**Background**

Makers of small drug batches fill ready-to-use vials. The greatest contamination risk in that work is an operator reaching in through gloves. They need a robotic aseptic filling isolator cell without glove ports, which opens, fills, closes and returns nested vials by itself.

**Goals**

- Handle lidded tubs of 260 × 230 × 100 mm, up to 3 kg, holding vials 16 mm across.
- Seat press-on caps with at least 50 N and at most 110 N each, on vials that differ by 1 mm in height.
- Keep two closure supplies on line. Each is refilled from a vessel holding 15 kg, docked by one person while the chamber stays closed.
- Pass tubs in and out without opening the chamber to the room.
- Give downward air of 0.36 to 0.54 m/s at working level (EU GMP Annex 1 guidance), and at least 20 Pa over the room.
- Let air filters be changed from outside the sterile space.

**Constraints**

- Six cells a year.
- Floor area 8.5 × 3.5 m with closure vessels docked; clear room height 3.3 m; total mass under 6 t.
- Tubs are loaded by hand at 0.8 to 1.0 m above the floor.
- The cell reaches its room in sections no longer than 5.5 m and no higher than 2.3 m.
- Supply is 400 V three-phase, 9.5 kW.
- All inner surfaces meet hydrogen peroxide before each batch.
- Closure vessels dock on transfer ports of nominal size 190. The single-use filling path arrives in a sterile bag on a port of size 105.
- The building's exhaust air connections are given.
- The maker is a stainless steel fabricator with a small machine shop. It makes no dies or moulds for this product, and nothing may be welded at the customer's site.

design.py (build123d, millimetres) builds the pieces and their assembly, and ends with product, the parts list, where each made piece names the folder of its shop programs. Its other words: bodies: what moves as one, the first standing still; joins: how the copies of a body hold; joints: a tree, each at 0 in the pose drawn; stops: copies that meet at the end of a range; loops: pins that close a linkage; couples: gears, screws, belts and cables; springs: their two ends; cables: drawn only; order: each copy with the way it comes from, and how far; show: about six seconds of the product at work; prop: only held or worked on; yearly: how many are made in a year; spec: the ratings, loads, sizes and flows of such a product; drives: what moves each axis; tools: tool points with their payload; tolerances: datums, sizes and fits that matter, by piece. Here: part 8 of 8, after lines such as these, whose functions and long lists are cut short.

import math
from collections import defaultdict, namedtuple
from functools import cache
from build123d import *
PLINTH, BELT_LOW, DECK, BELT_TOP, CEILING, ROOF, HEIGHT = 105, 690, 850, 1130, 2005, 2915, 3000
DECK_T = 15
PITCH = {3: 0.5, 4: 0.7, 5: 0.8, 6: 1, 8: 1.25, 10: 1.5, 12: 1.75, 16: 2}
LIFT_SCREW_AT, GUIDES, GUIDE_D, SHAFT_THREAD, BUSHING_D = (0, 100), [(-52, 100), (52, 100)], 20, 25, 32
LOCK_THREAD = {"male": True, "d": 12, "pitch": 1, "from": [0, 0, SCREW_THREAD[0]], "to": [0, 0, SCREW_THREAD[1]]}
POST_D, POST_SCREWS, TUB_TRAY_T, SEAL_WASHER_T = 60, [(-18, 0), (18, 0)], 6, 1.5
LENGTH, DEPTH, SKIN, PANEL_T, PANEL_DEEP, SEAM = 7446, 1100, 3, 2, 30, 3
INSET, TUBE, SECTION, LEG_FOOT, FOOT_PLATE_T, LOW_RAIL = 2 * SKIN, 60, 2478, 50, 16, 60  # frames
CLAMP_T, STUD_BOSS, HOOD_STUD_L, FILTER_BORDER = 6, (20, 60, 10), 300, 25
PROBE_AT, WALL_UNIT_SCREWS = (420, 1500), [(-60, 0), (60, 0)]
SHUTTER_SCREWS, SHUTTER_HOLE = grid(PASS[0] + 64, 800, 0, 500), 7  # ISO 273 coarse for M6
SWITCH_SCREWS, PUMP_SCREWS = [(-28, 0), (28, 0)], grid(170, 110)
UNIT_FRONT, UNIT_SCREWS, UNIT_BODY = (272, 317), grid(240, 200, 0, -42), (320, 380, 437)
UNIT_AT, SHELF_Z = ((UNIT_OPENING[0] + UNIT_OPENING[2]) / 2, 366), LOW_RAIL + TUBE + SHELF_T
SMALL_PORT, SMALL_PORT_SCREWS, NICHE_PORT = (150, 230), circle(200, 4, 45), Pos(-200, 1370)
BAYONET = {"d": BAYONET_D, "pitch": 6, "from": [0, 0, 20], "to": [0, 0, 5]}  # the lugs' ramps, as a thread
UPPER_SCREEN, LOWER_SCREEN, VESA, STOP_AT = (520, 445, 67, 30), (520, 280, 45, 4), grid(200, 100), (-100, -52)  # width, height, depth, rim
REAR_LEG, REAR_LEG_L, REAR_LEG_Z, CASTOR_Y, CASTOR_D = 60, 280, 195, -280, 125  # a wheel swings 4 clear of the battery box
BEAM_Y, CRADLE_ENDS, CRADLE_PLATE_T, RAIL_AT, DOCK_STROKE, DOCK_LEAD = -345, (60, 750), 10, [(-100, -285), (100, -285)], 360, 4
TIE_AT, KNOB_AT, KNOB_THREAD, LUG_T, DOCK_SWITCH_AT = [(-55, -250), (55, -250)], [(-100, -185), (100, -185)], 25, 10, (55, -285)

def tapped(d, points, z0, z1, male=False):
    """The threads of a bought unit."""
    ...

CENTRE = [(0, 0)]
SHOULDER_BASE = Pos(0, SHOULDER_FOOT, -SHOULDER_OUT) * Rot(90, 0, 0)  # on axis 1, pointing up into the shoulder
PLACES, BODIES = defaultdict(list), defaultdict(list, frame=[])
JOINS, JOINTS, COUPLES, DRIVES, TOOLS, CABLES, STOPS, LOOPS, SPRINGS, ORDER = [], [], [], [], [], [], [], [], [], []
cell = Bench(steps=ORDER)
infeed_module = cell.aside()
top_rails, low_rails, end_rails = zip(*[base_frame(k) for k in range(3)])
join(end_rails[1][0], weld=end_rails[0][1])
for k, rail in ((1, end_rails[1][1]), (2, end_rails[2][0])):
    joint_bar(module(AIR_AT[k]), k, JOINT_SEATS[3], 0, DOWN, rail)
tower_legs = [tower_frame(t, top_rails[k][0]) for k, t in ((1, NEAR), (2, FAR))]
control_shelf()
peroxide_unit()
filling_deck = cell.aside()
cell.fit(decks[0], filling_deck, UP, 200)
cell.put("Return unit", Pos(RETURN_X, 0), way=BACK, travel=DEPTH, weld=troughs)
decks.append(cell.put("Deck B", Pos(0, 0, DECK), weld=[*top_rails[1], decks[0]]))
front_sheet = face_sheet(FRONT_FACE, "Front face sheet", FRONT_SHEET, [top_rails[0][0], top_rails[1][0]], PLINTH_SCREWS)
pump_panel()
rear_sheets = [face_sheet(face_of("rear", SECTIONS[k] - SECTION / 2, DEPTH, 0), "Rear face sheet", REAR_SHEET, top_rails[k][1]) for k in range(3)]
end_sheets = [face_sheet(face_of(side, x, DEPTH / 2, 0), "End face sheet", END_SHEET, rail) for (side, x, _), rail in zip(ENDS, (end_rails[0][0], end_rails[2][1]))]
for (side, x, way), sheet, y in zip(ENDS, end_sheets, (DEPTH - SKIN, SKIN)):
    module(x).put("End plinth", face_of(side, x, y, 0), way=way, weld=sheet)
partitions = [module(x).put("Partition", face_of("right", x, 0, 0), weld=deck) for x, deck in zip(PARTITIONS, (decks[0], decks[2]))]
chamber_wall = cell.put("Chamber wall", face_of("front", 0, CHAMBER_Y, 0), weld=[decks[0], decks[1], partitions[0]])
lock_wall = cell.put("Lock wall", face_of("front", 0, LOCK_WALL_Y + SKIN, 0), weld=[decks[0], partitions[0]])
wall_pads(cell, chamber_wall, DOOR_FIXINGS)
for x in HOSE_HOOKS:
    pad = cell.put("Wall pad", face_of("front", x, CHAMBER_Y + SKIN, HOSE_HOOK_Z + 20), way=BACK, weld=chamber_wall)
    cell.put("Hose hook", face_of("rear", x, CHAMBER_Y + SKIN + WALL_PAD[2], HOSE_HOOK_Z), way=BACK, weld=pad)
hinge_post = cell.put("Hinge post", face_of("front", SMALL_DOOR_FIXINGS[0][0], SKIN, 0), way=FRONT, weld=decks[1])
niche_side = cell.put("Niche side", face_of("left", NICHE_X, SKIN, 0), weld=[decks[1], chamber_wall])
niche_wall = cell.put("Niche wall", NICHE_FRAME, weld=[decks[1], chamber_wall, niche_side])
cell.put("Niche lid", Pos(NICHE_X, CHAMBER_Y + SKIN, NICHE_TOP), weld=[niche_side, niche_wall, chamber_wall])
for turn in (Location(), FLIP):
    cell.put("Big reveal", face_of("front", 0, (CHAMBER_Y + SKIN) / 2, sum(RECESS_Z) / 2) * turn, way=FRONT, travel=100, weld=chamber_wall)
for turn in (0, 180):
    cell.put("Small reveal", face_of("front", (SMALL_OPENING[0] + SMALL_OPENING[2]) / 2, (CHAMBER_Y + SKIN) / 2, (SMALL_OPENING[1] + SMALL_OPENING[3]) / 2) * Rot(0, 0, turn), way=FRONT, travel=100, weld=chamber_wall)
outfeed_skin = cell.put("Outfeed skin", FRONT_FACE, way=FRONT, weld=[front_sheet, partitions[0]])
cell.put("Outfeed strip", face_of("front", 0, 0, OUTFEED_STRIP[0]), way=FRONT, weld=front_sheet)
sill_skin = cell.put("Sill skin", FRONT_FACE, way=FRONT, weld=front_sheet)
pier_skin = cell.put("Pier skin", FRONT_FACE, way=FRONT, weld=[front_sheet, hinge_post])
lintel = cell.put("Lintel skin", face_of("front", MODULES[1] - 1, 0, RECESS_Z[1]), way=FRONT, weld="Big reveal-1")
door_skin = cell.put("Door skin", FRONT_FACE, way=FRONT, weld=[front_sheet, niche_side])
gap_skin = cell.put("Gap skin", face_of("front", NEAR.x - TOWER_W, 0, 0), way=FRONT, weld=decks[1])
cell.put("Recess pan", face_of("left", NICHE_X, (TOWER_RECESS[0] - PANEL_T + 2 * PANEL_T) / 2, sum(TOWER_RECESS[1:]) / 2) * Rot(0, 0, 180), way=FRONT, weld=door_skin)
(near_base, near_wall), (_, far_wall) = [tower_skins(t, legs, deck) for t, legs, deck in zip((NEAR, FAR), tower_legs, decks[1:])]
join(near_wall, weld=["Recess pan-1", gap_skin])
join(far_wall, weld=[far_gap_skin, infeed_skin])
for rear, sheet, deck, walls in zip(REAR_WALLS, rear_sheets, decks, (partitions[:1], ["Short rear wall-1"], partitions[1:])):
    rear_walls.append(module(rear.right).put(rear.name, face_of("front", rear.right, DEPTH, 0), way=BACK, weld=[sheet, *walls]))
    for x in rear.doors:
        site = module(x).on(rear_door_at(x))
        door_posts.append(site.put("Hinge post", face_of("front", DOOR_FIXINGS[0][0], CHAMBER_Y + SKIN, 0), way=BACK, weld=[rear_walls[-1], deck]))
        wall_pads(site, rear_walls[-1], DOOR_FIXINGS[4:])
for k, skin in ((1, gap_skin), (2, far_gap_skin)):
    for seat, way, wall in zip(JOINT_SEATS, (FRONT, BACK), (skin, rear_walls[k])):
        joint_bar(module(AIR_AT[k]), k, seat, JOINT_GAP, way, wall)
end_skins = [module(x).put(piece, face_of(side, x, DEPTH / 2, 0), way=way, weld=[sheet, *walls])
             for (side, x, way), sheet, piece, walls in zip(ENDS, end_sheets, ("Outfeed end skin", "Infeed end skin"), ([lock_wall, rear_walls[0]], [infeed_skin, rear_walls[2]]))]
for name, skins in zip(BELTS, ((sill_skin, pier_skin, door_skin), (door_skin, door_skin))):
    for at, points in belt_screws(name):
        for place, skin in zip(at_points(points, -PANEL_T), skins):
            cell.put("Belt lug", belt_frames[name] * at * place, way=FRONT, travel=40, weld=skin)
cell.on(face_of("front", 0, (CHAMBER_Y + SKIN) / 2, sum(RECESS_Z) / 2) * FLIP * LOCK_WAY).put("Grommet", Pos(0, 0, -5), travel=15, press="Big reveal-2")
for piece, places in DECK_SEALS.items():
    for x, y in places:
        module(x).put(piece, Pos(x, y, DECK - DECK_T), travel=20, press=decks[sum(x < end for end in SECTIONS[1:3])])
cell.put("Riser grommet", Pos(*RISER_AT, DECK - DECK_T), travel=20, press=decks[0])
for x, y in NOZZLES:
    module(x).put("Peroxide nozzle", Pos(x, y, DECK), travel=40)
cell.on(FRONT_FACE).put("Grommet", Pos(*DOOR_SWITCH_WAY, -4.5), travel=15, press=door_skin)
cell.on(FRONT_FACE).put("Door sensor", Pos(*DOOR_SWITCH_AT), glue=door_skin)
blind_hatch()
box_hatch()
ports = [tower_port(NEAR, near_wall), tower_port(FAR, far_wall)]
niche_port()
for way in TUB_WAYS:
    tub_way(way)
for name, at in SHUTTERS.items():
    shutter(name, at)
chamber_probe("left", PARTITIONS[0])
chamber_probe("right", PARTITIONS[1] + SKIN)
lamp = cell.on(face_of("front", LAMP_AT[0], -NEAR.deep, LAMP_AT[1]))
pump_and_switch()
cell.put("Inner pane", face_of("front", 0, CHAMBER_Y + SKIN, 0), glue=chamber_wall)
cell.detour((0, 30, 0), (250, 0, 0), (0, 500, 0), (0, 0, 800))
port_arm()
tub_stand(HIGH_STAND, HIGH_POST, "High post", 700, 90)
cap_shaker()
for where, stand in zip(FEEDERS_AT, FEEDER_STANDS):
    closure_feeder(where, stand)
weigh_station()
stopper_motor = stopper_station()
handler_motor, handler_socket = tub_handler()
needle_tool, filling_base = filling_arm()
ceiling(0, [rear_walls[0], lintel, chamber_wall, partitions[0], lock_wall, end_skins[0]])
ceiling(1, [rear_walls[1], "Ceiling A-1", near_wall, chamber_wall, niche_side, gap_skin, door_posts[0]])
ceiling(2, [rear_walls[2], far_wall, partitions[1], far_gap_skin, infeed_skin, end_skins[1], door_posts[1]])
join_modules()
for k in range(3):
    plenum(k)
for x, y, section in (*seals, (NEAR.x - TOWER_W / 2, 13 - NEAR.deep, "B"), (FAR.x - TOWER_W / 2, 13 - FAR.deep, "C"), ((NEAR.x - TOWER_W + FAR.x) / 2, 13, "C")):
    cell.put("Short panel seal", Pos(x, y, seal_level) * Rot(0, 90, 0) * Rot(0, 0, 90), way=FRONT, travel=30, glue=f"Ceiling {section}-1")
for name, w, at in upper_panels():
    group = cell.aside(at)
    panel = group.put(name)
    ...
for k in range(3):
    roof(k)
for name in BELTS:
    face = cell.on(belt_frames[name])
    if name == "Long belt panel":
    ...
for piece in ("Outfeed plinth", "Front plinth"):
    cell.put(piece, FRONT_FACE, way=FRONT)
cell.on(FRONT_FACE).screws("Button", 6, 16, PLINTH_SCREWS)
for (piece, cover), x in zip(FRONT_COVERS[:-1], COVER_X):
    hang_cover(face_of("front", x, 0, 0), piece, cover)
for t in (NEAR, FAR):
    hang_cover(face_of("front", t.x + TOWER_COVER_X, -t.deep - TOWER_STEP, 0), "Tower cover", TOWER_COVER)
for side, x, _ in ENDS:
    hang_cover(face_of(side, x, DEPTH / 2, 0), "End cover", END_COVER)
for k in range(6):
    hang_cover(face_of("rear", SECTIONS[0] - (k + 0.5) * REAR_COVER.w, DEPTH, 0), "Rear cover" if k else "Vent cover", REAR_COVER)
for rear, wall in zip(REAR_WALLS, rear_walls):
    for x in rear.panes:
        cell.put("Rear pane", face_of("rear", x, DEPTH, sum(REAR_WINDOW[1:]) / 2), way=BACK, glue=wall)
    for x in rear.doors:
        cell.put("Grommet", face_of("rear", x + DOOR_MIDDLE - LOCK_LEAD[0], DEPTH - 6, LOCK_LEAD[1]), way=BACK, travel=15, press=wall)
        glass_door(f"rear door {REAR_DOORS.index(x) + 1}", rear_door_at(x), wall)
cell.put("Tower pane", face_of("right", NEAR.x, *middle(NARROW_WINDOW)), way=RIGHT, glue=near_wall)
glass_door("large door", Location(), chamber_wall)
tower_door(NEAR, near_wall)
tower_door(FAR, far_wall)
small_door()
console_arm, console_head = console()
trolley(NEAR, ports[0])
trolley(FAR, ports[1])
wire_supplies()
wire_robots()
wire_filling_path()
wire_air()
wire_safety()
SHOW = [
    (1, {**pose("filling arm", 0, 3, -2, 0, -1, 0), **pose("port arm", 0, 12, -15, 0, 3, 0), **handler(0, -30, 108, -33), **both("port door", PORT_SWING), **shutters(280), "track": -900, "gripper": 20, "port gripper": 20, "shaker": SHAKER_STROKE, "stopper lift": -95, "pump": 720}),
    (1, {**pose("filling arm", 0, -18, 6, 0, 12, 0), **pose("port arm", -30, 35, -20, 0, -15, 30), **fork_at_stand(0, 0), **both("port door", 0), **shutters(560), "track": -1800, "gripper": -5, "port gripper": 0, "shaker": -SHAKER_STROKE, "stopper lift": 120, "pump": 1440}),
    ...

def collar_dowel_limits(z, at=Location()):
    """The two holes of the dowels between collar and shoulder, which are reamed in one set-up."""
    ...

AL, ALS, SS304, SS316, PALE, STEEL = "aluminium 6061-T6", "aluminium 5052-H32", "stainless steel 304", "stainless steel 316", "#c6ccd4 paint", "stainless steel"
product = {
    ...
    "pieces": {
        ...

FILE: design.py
        "Short upper panel": {"folder": "short_upper_panel", "material": SS304, "finish": STEEL},
        "Gap upper panel": {"folder": "gap_upper_panel", "material": SS304, "finish": STEEL},
        "Infeed upper panel": {"folder": "infeed_upper_panel", "material": SS304, "finish": STEEL},
        "Rear upper panel": {"folder": "rear_upper_panel", "material": SS304, "finish": STEEL},
        "End upper panel": {"folder": "end_upper_panel", "material": SS304, "finish": STEEL},
        "Tower upper panel": {"folder": "tower_upper_panel", "material": SS304, "finish": STEEL},
        "Near tower side panel": {"folder": "near_tower_side_panel", "material": SS304, "finish": STEEL},
        "Far tower side panel": {"folder": "far_tower_side_panel", "material": SS304, "finish": STEEL},
        "Clinch nut M6": {"bought": "CLINCH M6"},
        "Grille": {"folder": "grille", "material": SS304, "finish": STEEL},
        "Panel lug": {"folder": "panel_lug", "material": SS304, "finish": STEEL},
        "Long belt panel": {"folder": "long_belt_panel", "material": SS304, "finish": STEEL},
        "Long belt strip": {"folder": "long_belt_strip", "material": SS304, "finish": STEEL},
        "Short belt panel": {"folder": "short_belt_panel", "material": SS304, "finish": STEEL},
        "Belt lug": {"folder": "belt_lug", "material": SS304, "finish": STEEL},
        "Outfeed cover": {"folder": "outfeed_cover", "material": SS304, "finish": STEEL},
        "Narrow cover": {"folder": "narrow_cover", "material": SS304, "finish": STEEL},
        "Wide cover": {"folder": "wide_cover", "material": SS304, "finish": STEEL},
        "Middle cover": {"folder": "middle_cover", "material": SS304, "finish": STEEL},
        "Tower cover": {"folder": "tower_cover", "material": SS304, "finish": STEEL},
        "End cover": {"folder": "end_cover", "material": SS304, "finish": STEEL},
        "Rear cover": {"folder": "rear_cover", "material": SS304, "finish": STEEL},
        "Vent cover": {"folder": "vent_cover", "material": SS304, "finish": STEEL},
        "Handle": {"folder": "handle", "material": SS304, "finish": STEEL},
        "Cover screw": {"bought": "hygienic captive cover screw M6 x 12", "finish": STEEL, "grams": 22, "material": SS304, "threads": tapped(6, CENTRE, 0, -12, male=True)},
        "Short panel seal": {"folder": "short_panel_seal", "material": "rubber EPDM", "finish": "black rubber"},
        "Inlet filter mat": {"bought": "polyester inlet filter mat G4 246 x 246, self-adhesive rim", "finish": "white plastic", "grams": 20, "material": "PET"},
        "Exhaust duct": {"folder": "exhaust_duct", "material": SS316, "finish": STEEL},
        "Exhaust unit": {"bought": "flanged exhaust housing, 1800 m3/h, with face seal, gas-tight 230 V control valve, safe-change H14 cartridge and peroxide catalyst", "finish": STEEL, "grams": 24000, "material": SS316},
        "Lock vent": {"bought": "flanged exhaust housing, 250 m3/h, with face seal, gas-tight 230 V control valve, H14 cartridge and peroxide catalyst", "finish": STEEL, "grams": 5000, "material": SS316},
        "Return trough": {"folder": "return_trough", "material": SS316, "finish": STEEL},
        "Return unit": {"bought": "weld-on return air housing, 1800 m3/h, with gas-tight 230 V control valve, safe-change H14 V-bank cartridge, peroxide catalyst and bus input", "finish": STEEL, "grams": 32000, "material": SS316},
        "Ceiling filter": {"bought": "H14 filter 762 x 610 x 70 with gel seal", "finish": "white plastic", "grams": 7000, "material": "PP"},
        "Knife edge": {"folder": "knife_edge", "material": SS316, "finish": STEEL},
        "Diffuser": {"bought": "mesh air diffuser with LED light frame, 24 V 40 W", "finish": "white plastic", "grams": 12000, "material": "PP"},
        "Fan": {"bought": "EC radial fan 310, 230 V 170 W, with gas-tight flap and bus input", "finish": "grey paint", "grams": 7500, "material": "aluminium"},
        "Filter fan": {"bought": "fan filter unit H14, 220 m3/h, 230 V 60 W, with gas-tight flap, face seal and bus input", "finish": STEEL, "grams": 11000, "material": SS304},
        "Hood stud": {"bought": "filter clamp stud M8 x 300, A2, with weld-on base", "finish": STEEL, "grams": 210, "material": SS304, "threads": tapped(8, CENTRE, HOOD_STUD_L, STUD_BOSS[2], male=True)},
        "Door glass": {"bought": "toughened safety glass 1098 x 627 x 12, with eight bushed holes", "finish": "clear", "grams": 20600, "material": "glass"},
        "Tower door glass": {"bought": "toughened safety glass 346 x 627 x 12, with six bushed holes", "finish": "clear", "grams": 6450, "material": "glass"},
        "Small door pane": {"bought": "toughened safety glass 995 x 542 x 10", "finish": "clear", "grams": 13200, "material": "glass"},
        "Inner pane": {"bought": "toughened safety glass 615 x 542 x 10", "finish": "clear", "grams": 8200, "material": "glass"},
        "Rear pane": {"bought": "toughened safety glass 1120 x 630 x 10", "finish": "clear", "grams": 17400, "material": "glass"},
        "Tower pane": {"bought": "toughened safety glass 82 x 526 x 10", "finish": "clear", "grams": 1070, "material": "glass"},
        "Door seal": {"bought": "hollow silicone door seal 14 x 7", "finish": "grey rubber", "grams": 300, "material": "silicone"},
        "Tower door seal": {"bought": "hollow silicone door seal 14 x 7, 1800 round", "finish": "grey rubber", "grams": 170, "material": "silicone"},
        "Small door seal": {"bought": "hollow silicone door seal 17 x 30, 7 N/m at 25", "finish": "dark grey rubber", "grams": 700, "material": "silicone"},
        "Door hinge base": {"bought": "glass door hinge with a 90 degree stop", "finish": STEEL, "grams": 950, "material": SS316},
        "Door hinge leaf": {"bought": "glass door hinge with a 90 degree stop", "finish": STEEL, "grams": 900, "material": SS316},
        "Door lock": {"bought": "guard lock 24 V with two-channel door switch", "finish": STEEL, "grams": 800, "material": SS316},
        "Door lock plate": {"bought": "guard lock 24 V with two-channel door switch", "finish": STEEL, "grams": 700, "material": SS316},
        "Stay bracket": {"bought": "telescopic door stay with damper and brackets", "finish": STEEL, "grams": 330, "material": SS316},
        "Stay tube": {"bought": "telescopic door stay with damper and brackets", "finish": STEEL, "grams": 420, "material": SS316},
        "Stay rod": {"bought": "telescopic door stay with damper and brackets", "finish": STEEL, "grams": 190, "material": SS316},
        "Stay plate": {"bought": "telescopic door stay with damper and brackets", "finish": STEEL, "grams": 720, "material": SS316},
        "Pin hinge base": {"bought": "pin hinge 16 x 80 for doors to 60 kg, with a 90 degree stop", "finish": STEEL, "grams": 190, "material": SS304},
        "Pin hinge leaf": {"bought": "pin hinge 16 x 80 for doors to 60 kg, with a 90 degree stop", "finish": STEEL, "grams": 70, "material": SS304},
        "Door catch": {"bought": "magnetic catch 80 N of two like halves", "finish": STEEL, "grams": 135, "material": SS304},
        "Wall pad": {"folder": "wall_pad", "material": SS316, "finish": STEEL},
        "Hinge post": {"folder": "hinge_post", "material": SS316, "finish": STEEL},
        "Swivel plate": {"folder": "swivel_plate", "material": SS304, "finish": STEEL},
        "Small door": {"folder": "small_door", "material": SS304, "finish": STEEL},

        "Hatch frame": {"folder": "hatch_frame", "material": SS304, "finish": STEEL},
        "Hatch gasket": {"folder": "hatch_gasket", "material": "rubber EPDM", "finish": "black rubber"},
        "Hatch": {"folder": "hatch", "material": SS304, "finish": STEEL},
        "Weld stud": {"bought": "weld stud M5 x 12 on a 16 base", "finish": STEEL, "grams": 3, "material": SS304, "threads": tapped(5, CENTRE, 1, 12, male=True)},
        "Nut M5": {"bought": "ISO4032 M5"},
        "Box hatch": {"folder": "box_hatch", "material": SS304, "finish": STEEL},
        "Box hinge": {"bought": "weld-on lift-off hinge 56", "finish": STEEL, "grams": 260, "material": SS304},
        "Infeed rail": {"folder": "infeed_rail", "material": SS316, "finish": STEEL},
        "Infeed wear strip": {"folder": "infeed_wear_strip", "material": "acetal (POM)", "finish": "white plastic"},
        "Conveyor": {"bought": "sealed belt conveyor 440 x 90 with drum motor 24 V 10 W, 0.8 N m, and tub sensor", "finish": "dark grey paint", "grams": 3200, "material": SS316, "threads": tapped(6, POST_SCREWS, 0, 16)},
        "Conveyor drum": {"bought": "sealed belt conveyor 440 x 90 with drum motor 24 V 10 W, 0.8 N m, and tub sensor", "finish": STEEL, "grams": 500, "material": SS316},
        "Tube plug 40": {"bought": "ribbed plug for square tube 40 x 3", "finish": "grey plastic", "grams": 10, "material": "LDPE"},
        "Tube plug 60": {"bought": "ribbed plug for square tube 60 x 3", "finish": "grey plastic", "grams": 15, "material": "LDPE"},
        "Shutter frame": {"bought": "gas-tight sliding pass door 420 x 550, with force-limited servo actuator 24 V 30 W, safety edge and two-channel position switch", "finish": STEEL, "grams": 11000, "material": SS316, "threads": tapped(6, SHUTTER_SCREWS, 0, 16)},
        "Shutter leaf": {"bought": "gas-tight sliding pass door 420 x 550, with force-limited servo actuator 24 V 30 W, safety edge and two-channel position switch", "finish": STEEL, "grams": 5000, "material": SS316},
        "Peroxide nozzle": {"bought": "peroxide misting nozzle M12 with face seal", "finish": STEEL, "grams": 280, "material": SS316, "threads": tapped(12, CENTRE, 0, -DECK_T, male=True)},
        "Riser grommet": {"bought": "compression seal 30 for three cables", "finish": "grey rubber", "grams": 4, "material": "silicone"},
        "End bar": {"folder": "end_bar", "material": "acetal (POM)", "finish": "white plastic"},
        "Chamber probe": {"bought": "pressure, humidity and peroxide transmitter 24 V", "finish": STEEL, "grams": 600, "material": SS316, "threads": tapped(6, WALL_UNIT_SCREWS, 0, 16)},
        "Lid heater": {"bought": "hot-air tub lid heater 230 V 400 W with blower, thermostat and thermal fuse", "finish": STEEL, "grams": 4200, "material": SS316, "threads": tapped(6, WALL_UNIT_SCREWS, 0, 16)},
        "Heater bridge": {"folder": "heater_bridge", "material": SS316, "finish": STEEL},
        "Tub keeper": {"folder": "tub_keeper", "material": SS316, "finish": STEEL},
        "Tub guide": {"folder": "tub_guide", "material": SS316, "finish": STEEL},
        "Waste port": {"bought": "weld-in waste port 280, with band clamp and a sterile 20 m pack of continuous liner", "finish": STEEL, "grams": 3700, "material": SS316},
        "Signal lamp": {"bought": "LED signal lamp 24 V 3 W, with M22 neck and face seal", "finish": "white plastic", "grams": 110, "material": "PC", "threads": [{"male": True, "d": 22, "pitch": 1, "from": [0, 0, 0], "to": [0, 0, -18]}]},
        "Pump pocket": {"folder": "pump_pocket", "material": SS304, "finish": STEEL},
        "Hose duct": {"folder": "hose_duct", "material": SS304, "finish": STEEL},
        "Pump": {"bought": "servo peristaltic dosing pump 24 V 70 W", "finish": "#1c6b3c paint", "grams": 2400, "material": "aluminium", "threads": tapped(5, PUMP_SCREWS, 0, 14)},
        "Pump rotor": {"bought": "servo peristaltic dosing pump 24 V 70 W", "finish": "black plastic", "grams": 600, "material": "PA6"},
        "Main switch": {"bought": "enclosed main switch 400 V 32 A, three-pole, IP65", "finish": "white plastic", "grams": 220, "material": "PA6", "threads": tapped(4, SWITCH_SCREWS, 0, 10)},
        "Main switch knob": {"bought": "enclosed main switch 400 V 32 A, three-pole, IP65", "finish": "black plastic", "grams": 30, "material": "PA6"},
        "Unit front": {"folder": "unit_front", "material": SS304, "finish": STEEL},
        "Unit shelf": {"folder": "unit_shelf", "material": SS304, "finish": STEEL},
        "Control shelf": {"folder": "control_shelf", "material": SS304, "finish": STEEL},
        "Control hood": {"folder": "control_hood", "material": SS304, "finish": STEEL},
        "Peroxide unit": {"bought": "peroxide dosing unit 230 V 300 W with bottle, scale, pump, four outlet valves and bus input", "finish": "black paint", "grams": 24000, "material": "steel", "threads": [{"male": False, "d": 5, "pitch": PITCH[5], "from": [x, 2 * SKIN, UNIT_AT[1] - SHELF_Z + z], "to": [x, 20, UNIT_AT[1] - SHELF_Z + z]} for x, z in UNIT_SCREWS]},
        "Contactor": {"bought": "four-pole safety contactor 400 V 32 A, 24 V coil, with mirror contact", "finish": "grey paint", "grams": 600, "material": "aluminium"},
        "Motor supply": {"bought": "power supply 400 V to 48 V 125 A, 6000 W, with fan and brake chopper", "finish": "grey paint", "grams": 7500, "material": "aluminium"},
        "Control supply": {"bought": "power supply 400 V to 24 V 40 A", "finish": "grey paint", "grams": 2200, "material": "aluminium"},
        "Safety controller": {"bought": "safety controller 24 V 8 W", "finish": "grey paint", "grams": 450, "material": "aluminium"},
        "Machine controller": {"bought": "motion and machine controller 24 V 40 W", "finish": "grey paint", "grams": 1500, "material": "aluminium"},
        "Lift drive": {"bought": "servo drive 48 V 12 A, 36 A peak, with brake output and safe torque off", "finish": "grey paint", "grams": 800, "material": "aluminium"},
        "Fuse block": {"bought": "fused terminal block for blade fuses: 48 V, 3 x 25 A and 3 x 16 A; 24 V, 7 x 8 A", "finish": "grey paint", "grams": 500, "material": "aluminium"},
        "Circuit breakers": {"bought": "row of circuit breakers 400 V, 3 x 16 A, 3 x 4 A and 3 x 6 A, behind a residual current breaker", "finish": "grey plastic", "grams": 1900, "material": "PA6"},
        "Earth lug": {"bought": "ring terminal M5 for the earth wire", "finish": "copper", "grams": 1, "material": "copper"},
        "Door sensor": {"bought": "coded magnetic door switch 24 V, two channels, and its magnet in a like housing", "finish": "black plastic", "grams": 25, "material": "PA6"},
        "Standoff": {"bought": "STANDOFF M3x12"},
        "Bus board": {"folder": "bus_board", "material": "FR4", "finish": "green plastic"},
        "Port plate": {"folder": "port_plate", "material": SS316, "finish": STEEL},
        "Port stub": {"folder": "port_stub", "material": SS316, "finish": STEEL},
        "Port": {"bought": "rapid transfer port 190, alpha part, with clamp ferrule and self-locking lever drive", "finish": STEEL, "grams": 4200, "material": SS316},
        "Port door": {"bought": "rapid transfer port 190, alpha part, with clamp ferrule and self-locking lever drive", "finish": "white plastic", "grams": 600, "material": "PP"},
        "Port lever": {"bought": "rapid transfer port 190, alpha part, with clamp ferrule and self-locking lever drive", "finish": "orange plastic", "grams": 120, "material": "PP"},
        "Small port": {"bought": "rapid transfer port 105, alpha part, with torque hinge", "finish": "chrome", "grams": 4500, "material": SS316, "threads": tapped(6, SMALL_PORT_SCREWS, -SKIN, -20) + [{"male": False, **BAYONET}]},
        "Small port door": {"bought": "rapid transfer port 105, alpha part, with torque hinge", "finish": "chrome", "grams": 3500, "material": SS316},
        "Beta flange": {"bought": "single-use beta bag 105 with the filling path", "finish": "yellow plastic", "grams": 700, "material": "HDPE", "threads": [{"male": True, **BAYONET}]},
        "Beta bag": {"bought": "single-use beta bag 105 with the filling path", "finish": "white plastic", "grams": 400, "material": "HDPE"},
        "Swivel base": {"bought": "support arm wall joint, torque hinge with stops and a clamp for 48 tube", "finish": STEEL, "grams": 3000, "material": SS304, "threads": tapped(8, CENTRE, 56, 40)},
        "Swivel hub": {"bought": "support arm wall joint, torque hinge with stops and a clamp for 48 tube", "finish": STEEL, "grams": 1900, "material": SS304},
        "Console tube": {"folder": "console_tube", "material": SS304, "finish": STEEL},
        "Screen bracket": {"folder": "screen_bracket", "material": SS304, "finish": STEEL},
        "Upper screen": {"bought": "stainless panel PC 19 inch, 24 V 60 W", "finish": STEEL, "grams": 8000, "material": SS304, "threads": tapped(6, VESA, 0, 14)},
        "Upper screen glass": {"bought": "stainless panel PC 19 inch, 24 V 60 W", "finish": "#1d2636 plastic", "grams": 1400, "material": "glass"},
        "Lower screen": {"bought": "stainless touch monitor 21 inch, 24 V 30 W", "finish": STEEL, "grams": 4500, "material": SS304, "threads": tapped(6, VESA, 0, 14)},
        "Lower screen glass": {"bought": "stainless touch monitor 21 inch, 24 V 30 W", "finish": "#1d2636 plastic", "grams": 1400, "material": "glass"},
        "Stop button": {"bought": "sealed emergency stop button 22, two channels", "finish": "red plastic", "grams": 50, "material": "PA6", "threads": [{"male": True, "d": 22, "pitch": 1, "from": [0, 0, 0], "to": [0, 0, -18]}]},
        "Stop button nut": {"bought": "ring nut M22 x 1", "finish": "black plastic", "grams": 4, "material": "PA6", "threads": [{"male": False, "d": 22, "pitch": 1, "from": [0, 0, 0], "to": [0, 0, 6]}]},
        "Trolley fork": {"folder": "trolley_fork", "material": SS304, "finish": STEEL},
        "Mast table": {"folder": "mast_table", "material": SS304, "finish": STEEL},
        "Battery box": {"folder": "battery_box", "material": SS304, "finish": STEEL},
        "Battery lid": {"folder": "battery_lid", "material": SS304, "finish": STEEL},
        "Mast": {"folder": "mast", "material": SS304, "finish": STEEL},
        "Mast cap": {"folder": "mast_cap", "material": SS304, "finish": STEEL},
        "Drive box": {"folder": "drive_box", "material": SS304, "finish": STEEL},
        "Drive box side": {"folder": "drive_box_side", "material": SS304, "finish": STEEL},
        "Slide shelf": {"folder": "slide_shelf", "material": SS304, "finish": STEEL},
        "Tongue": {"folder": "tongue", "material": SS304, "finish": STEEL},
        "Grip": {"folder": "grip", "material": SS304, "finish": STEEL},
        "Cradle plate": {"folder": "cradle_plate", "material": SS304, "finish": STEEL},
        "Saddle": {"folder": "saddle", "material": SS304, "finish": STEEL},
        "Cage bow": {"folder": "cage_bow", "material": SS304, "finish": STEEL},
        "Trolley upright": {"folder": "trolley_upright", "material": SS304, "finish": STEEL},
        "Trolley rear leg": {"folder": "trolley_rear_leg", "material": SS304, "finish": STEEL},
        "Arm yoke": {"folder": "arm_yoke", "material": SS304, "finish": STEEL},
        "Cross arm": {"folder": "cross_arm", "material": SS304, "finish": STEEL},
        "Cradle beam": {"folder": "cradle_beam", "material": SS304, "finish": STEEL},
        "Short strut": {"folder": "short_strut", "material": SS304, "finish": STEEL},
        "Long strut": {"folder": "long_strut", "material": SS304, "finish": STEEL},
        "Ballast": {"folder": "ballast", "material": SS304, "finish": STEEL},
        "Mast strip": {"folder": "mast_strip", "material": SS304, "finish": STEEL},
        "Slide pad": {"folder": "slide_pad", "material": "acetal (POM)", "finish": "white plastic"},
        "Canister cone": {"folder": "canister_cone", "material": SS316, "finish": "chrome"},
        "Canister lid": {"folder": "canister_lid", "material": SS316, "finish": "chrome"},
        "Canister shell": {"folder": "canister_shell", "material": SS316, "finish": "chrome"},
        "Canister lug": {"folder": "canister_lug", "material": SS316, "finish": STEEL},
        "Canister rim": {"folder": "canister_rim", "material": SS316, "finish": STEEL},
        "Canister gasket": {"folder": "canister_gasket", "material": "rubber EPDM", "finish": "grey rubber"},
        "Cage ring": {"folder": "cage_ring", "material": SS304, "finish": STEEL},
        "Top ring": {"folder": "top_ring", "material": SS304, "finish": STEEL},
        "Cage post": {"folder": "cage_post", "material": SS304, "finish": STEEL},
        "Canister flange": {"bought": "rapid transfer port 190, beta part, weld-on", "finish": STEEL, "grams": 3800, "material": SS316},
        "Iris valve": {"bought": "weld-on iris valve 160 for closures, autoclavable", "finish": STEEL, "grams": 2600, "material": SS316},
        "Vent valve": {"bought": "sterile vent valve with pressure gauge, weld-on", "finish": STEEL, "grams": 1350, "material": SS316},
        "Saddle bush": {"bought": "plain bush 20 x 24 x 15", "finish": "bronze", "grams": 18, "material": "bronze"},
        "Thrust bush": {"bought": "flanged bush 12 x 16 x 12", "finish": "bronze", "grams": 12, "material": "bronze"},
        "Cradle rail": {"bought": "stainless guide shaft 20 x 690, ends tapped M8", "finish": STEEL, "grams": 1690, "material": SS304, "threads": tapped(8, CENTRE, 0, SHAFT_THREAD) + tapped(8, CENTRE, CRADLE_ENDS[1] - CRADLE_ENDS[0], CRADLE_ENDS[1] - CRADLE_ENDS[0] - SHAFT_THREAD)},
        "Dock screw": {"bought": "self-locking lead screw Tr16 x 4 with flanged nut", "finish": STEEL, "grams": 1050, "material": SS304},
        "Dock nut": {"bought": "self-locking lead screw Tr16 x 4 with flanged nut", "finish": "bronze", "grams": 240, "material": "bronze"},
        "Handwheel": {"bought": "spoked handwheel 125 with clamp hub", "finish": STEEL, "grams": 450, "material": SS304},
        "Star knob": {"bought": "star knob M8 x 25", "finish": "black plastic", "grams": 70, "material": "PA6", "threads": tapped(8, CENTRE, 0, -KNOB_THREAD, male=True)},
        "Dock switch": {"bought": "radio proximity switch M12 with its own cell", "finish": STEEL, "grams": 90, "material": SS304, "threads": tapped(12, CENTRE, 1, CRADLE_PLATE_T, male=True)},
        "Mast screw": {"bought": "ball screw 16 x 5 with flanged nut, ends machined: 460 long for the columns, 1600 for the masts", "finish": "steel", "grams": 2500, "material": "steel", "threads": [LOCK_THREAD]},
        "Castor": {"bought": "swivel castor 125 with M16 stem and brake", "finish": STEEL, "grams": 700, "material": SS304, "threads": tapped(16, CENTRE, REAR_LEG_Z - REAR_LEG / 2 - FOOT_PLATE_T, REAR_LEG_Z - REAR_LEG / 2, male=True)},
        "Castor wheel": {"bought": "swivel castor 125 with M16 stem and brake", "finish": "#1f3f9a plastic", "grams": 380, "material": "PA6"},
        "Lock nut M8": {"bought": "ISO7040 M8"},
        "Fork roller": {"bought": "pallet roller 60 x 62 with axle sleeve", "finish": "white plastic", "grams": 190, "material": "PA6"},
        "Battery": {"bought": "battery pack 48 V 12 Ah with protection, charger, servo drive and radio enable input", "finish": "black plastic", "grams": 9000, "material": "ABS"},
        "Buffer": {"bought": "rubber buffer 20 x 30 with M6 stud", "finish": "black rubber", "grams": 14, "material": "rubber", "threads": tapped(6, CENTRE, 0, -6, male=True)},
        "Grip plug": {"bought": "ribbed plug for tube 25 x 2", "finish": "grey plastic", "grams": 4, "material": "LDPE"},
        "Console grommet": {"bought": "cable grommet for tube 48 x 3", "finish": "grey rubber", "grams": 14, "material": "silicone"},
        "Pendant": {"bought": "two-button pendant with saddle", "finish": "black plastic", "grams": 250, "material": "ABS"},
        "Button screw M3x16": {"bought": "ISO7380 M3x16"},
        "Button screw M3x8": {"bought": "ISO7380 M3x8"},
        "Button screw M5x12": {"bought": "ISO7380 M5x12"},
        "Button screw M5x20": {"bought": "ISO7380 M5x20"},
        "Button screw M6x16": {"bought": "ISO7380 M6x16"},
        "Button screw M6x30": {"bought": "ISO7380 M6x30"},
        "Button screw M8x80": {"bought": "ISO7380 M8x80"},
        "Cap screw M3x25": {"bought": "ISO4762 M3x25"},
        "Cap screw M4x12": {"bought": "ISO4762 M4x12"},
        "Cap screw M4x35": {"bought": "ISO4762 M4x35"},
        "Cap screw M5x16": {"bought": "ISO4762 M5x16"},
        "Cap screw M5x30": {"bought": "ISO4762 M5x30"},
        "Cap screw M5x40": {"bought": "ISO4762 M5x40"},
        "Cap screw M5x50": {"bought": "ISO4762 M5x50"},
        "Cap screw M5x75": {"bought": "ISO4762 M5x75"},
        "Cap screw M6x16": {"bought": "ISO4762 M6x16"},
        "Cap screw M8x30": {"bought": "ISO4762 M8x30"},
        "Cap screw M8x50": {"bought": "ISO4762 M8x50"},
        "Flat screw M6x65": {"bought": "ISO10642 M6x65"},
    },
    "bodies": dict(BODIES), "joins": JOINS, "joints": JOINTS, "stops": STOPS, "loops": LOOPS, "springs": SPRINGS, "couples": COUPLES, "drives": DRIVES, "tools": TOOLS, "order": ORDER,
    # A tub's way: by hand onto the infeed belt while the inner shutter is shut; gassed and aired in the lock; between two guides under the lid heater, and on under the keepers,
    # where the port arm's suction cups peel its lid back and lift its liner, and drop both into the waste port;
    # on the port arm's fork to the high stand; on the handler's fork to the filling arm. Its gripper sets two vials in the weigh cell, its needles fill them, and it sets them in the anvils and lays on
    # the snap-on caps, with their stoppers inside, that the comb presses home. Then back, and by the belts out through the outfeed lock, which is gassed before its inner shutter opens again.
    # Caps run from a canister through its iris valve and its port into a feeder, which counts them into a tray. The port arm sets it on the shaker, which spreads and flips them,
    # 400 V, 3 x 25 A, by the main switch and the circuit breakers: to two contactors in series, the 24 V supply, twelve fans, six exhaust valves, and by the third contactor to the lid heater and the peroxide unit.
    #   The field bus from the machine controller sets every fan, flap and valve, and the peroxide unit.
    # 48 V, 125 A, from the motor supply behind the two contactors, with its brake chopper, by the fuse block: 25 A each for filling arm, port arm and tub handler, and 16 A each for two lift drives and the track's drive.
    #   Each robot has one hybrid cable (48 V, 24 V, safety bus) to its foot, and from there single cores of 2.5 mm2 from ring drive to ring drive, which its fuse protects to the wrist;
    #   each drive feeds its motor and brake and reads its encoder. The controller plans each robot's moves within 25 A. The port arm's cable passes through the track's own chain.
    #   Each lift and the track has one cable from its drive, for motor, brake and encoder.
    # 24 V, 40 A, from the control supply, of which 850 W at most are drawn, by two cores of 10 mm2 to the fuse block, and from there in seven branches of 8 A.
    #   Unswitched, one branch each: the machine controller with screens, weigh cell, probes and signal lamp; the safety controller with the guard locks; the lights.
    #   By the third contactor, one branch a pole: pump and shaker; feeders and belts; shutters. By the bus board's relay and 3.15 A fuses: the robots' brakes, the grippers and the lid peeler.
    # Both stop buttons, the five guard locks, the small door's sensor and the shutters' position switches are inputs of the safety controller. It has the drives ramp to rest, then takes their torque off
    #   and drops all three contactors and the bus board's relay, so that all brakes close and no peroxide is dosed; the fans run on. The locks stay shut until the probes read under 1 ppm.
    # Each trolley runs on its own 48 V pack, whose drive takes the pendant's hold-to-run buttons, and only while the dock switch reports the canister drawn back.
    "cables": CABLES,
    "tolerances": {"Column collar": collar_dowel_limits(-2), "Shoulder": collar_dowel_limits(2, SHOULDER_BASE), "together": [["Column collar", "Arm column"], ["Column collar", "Short arm column"]]},
    "show": [{"move": move, "seconds": seconds, "steady": seconds < 1} for seconds, move in SHOW],
    "spec": {"grams": 5000000, "size": [None, None, HEIGHT], "volts": 400, "watts": 9500, "hot": {"Lid heater-1": 80}},
}
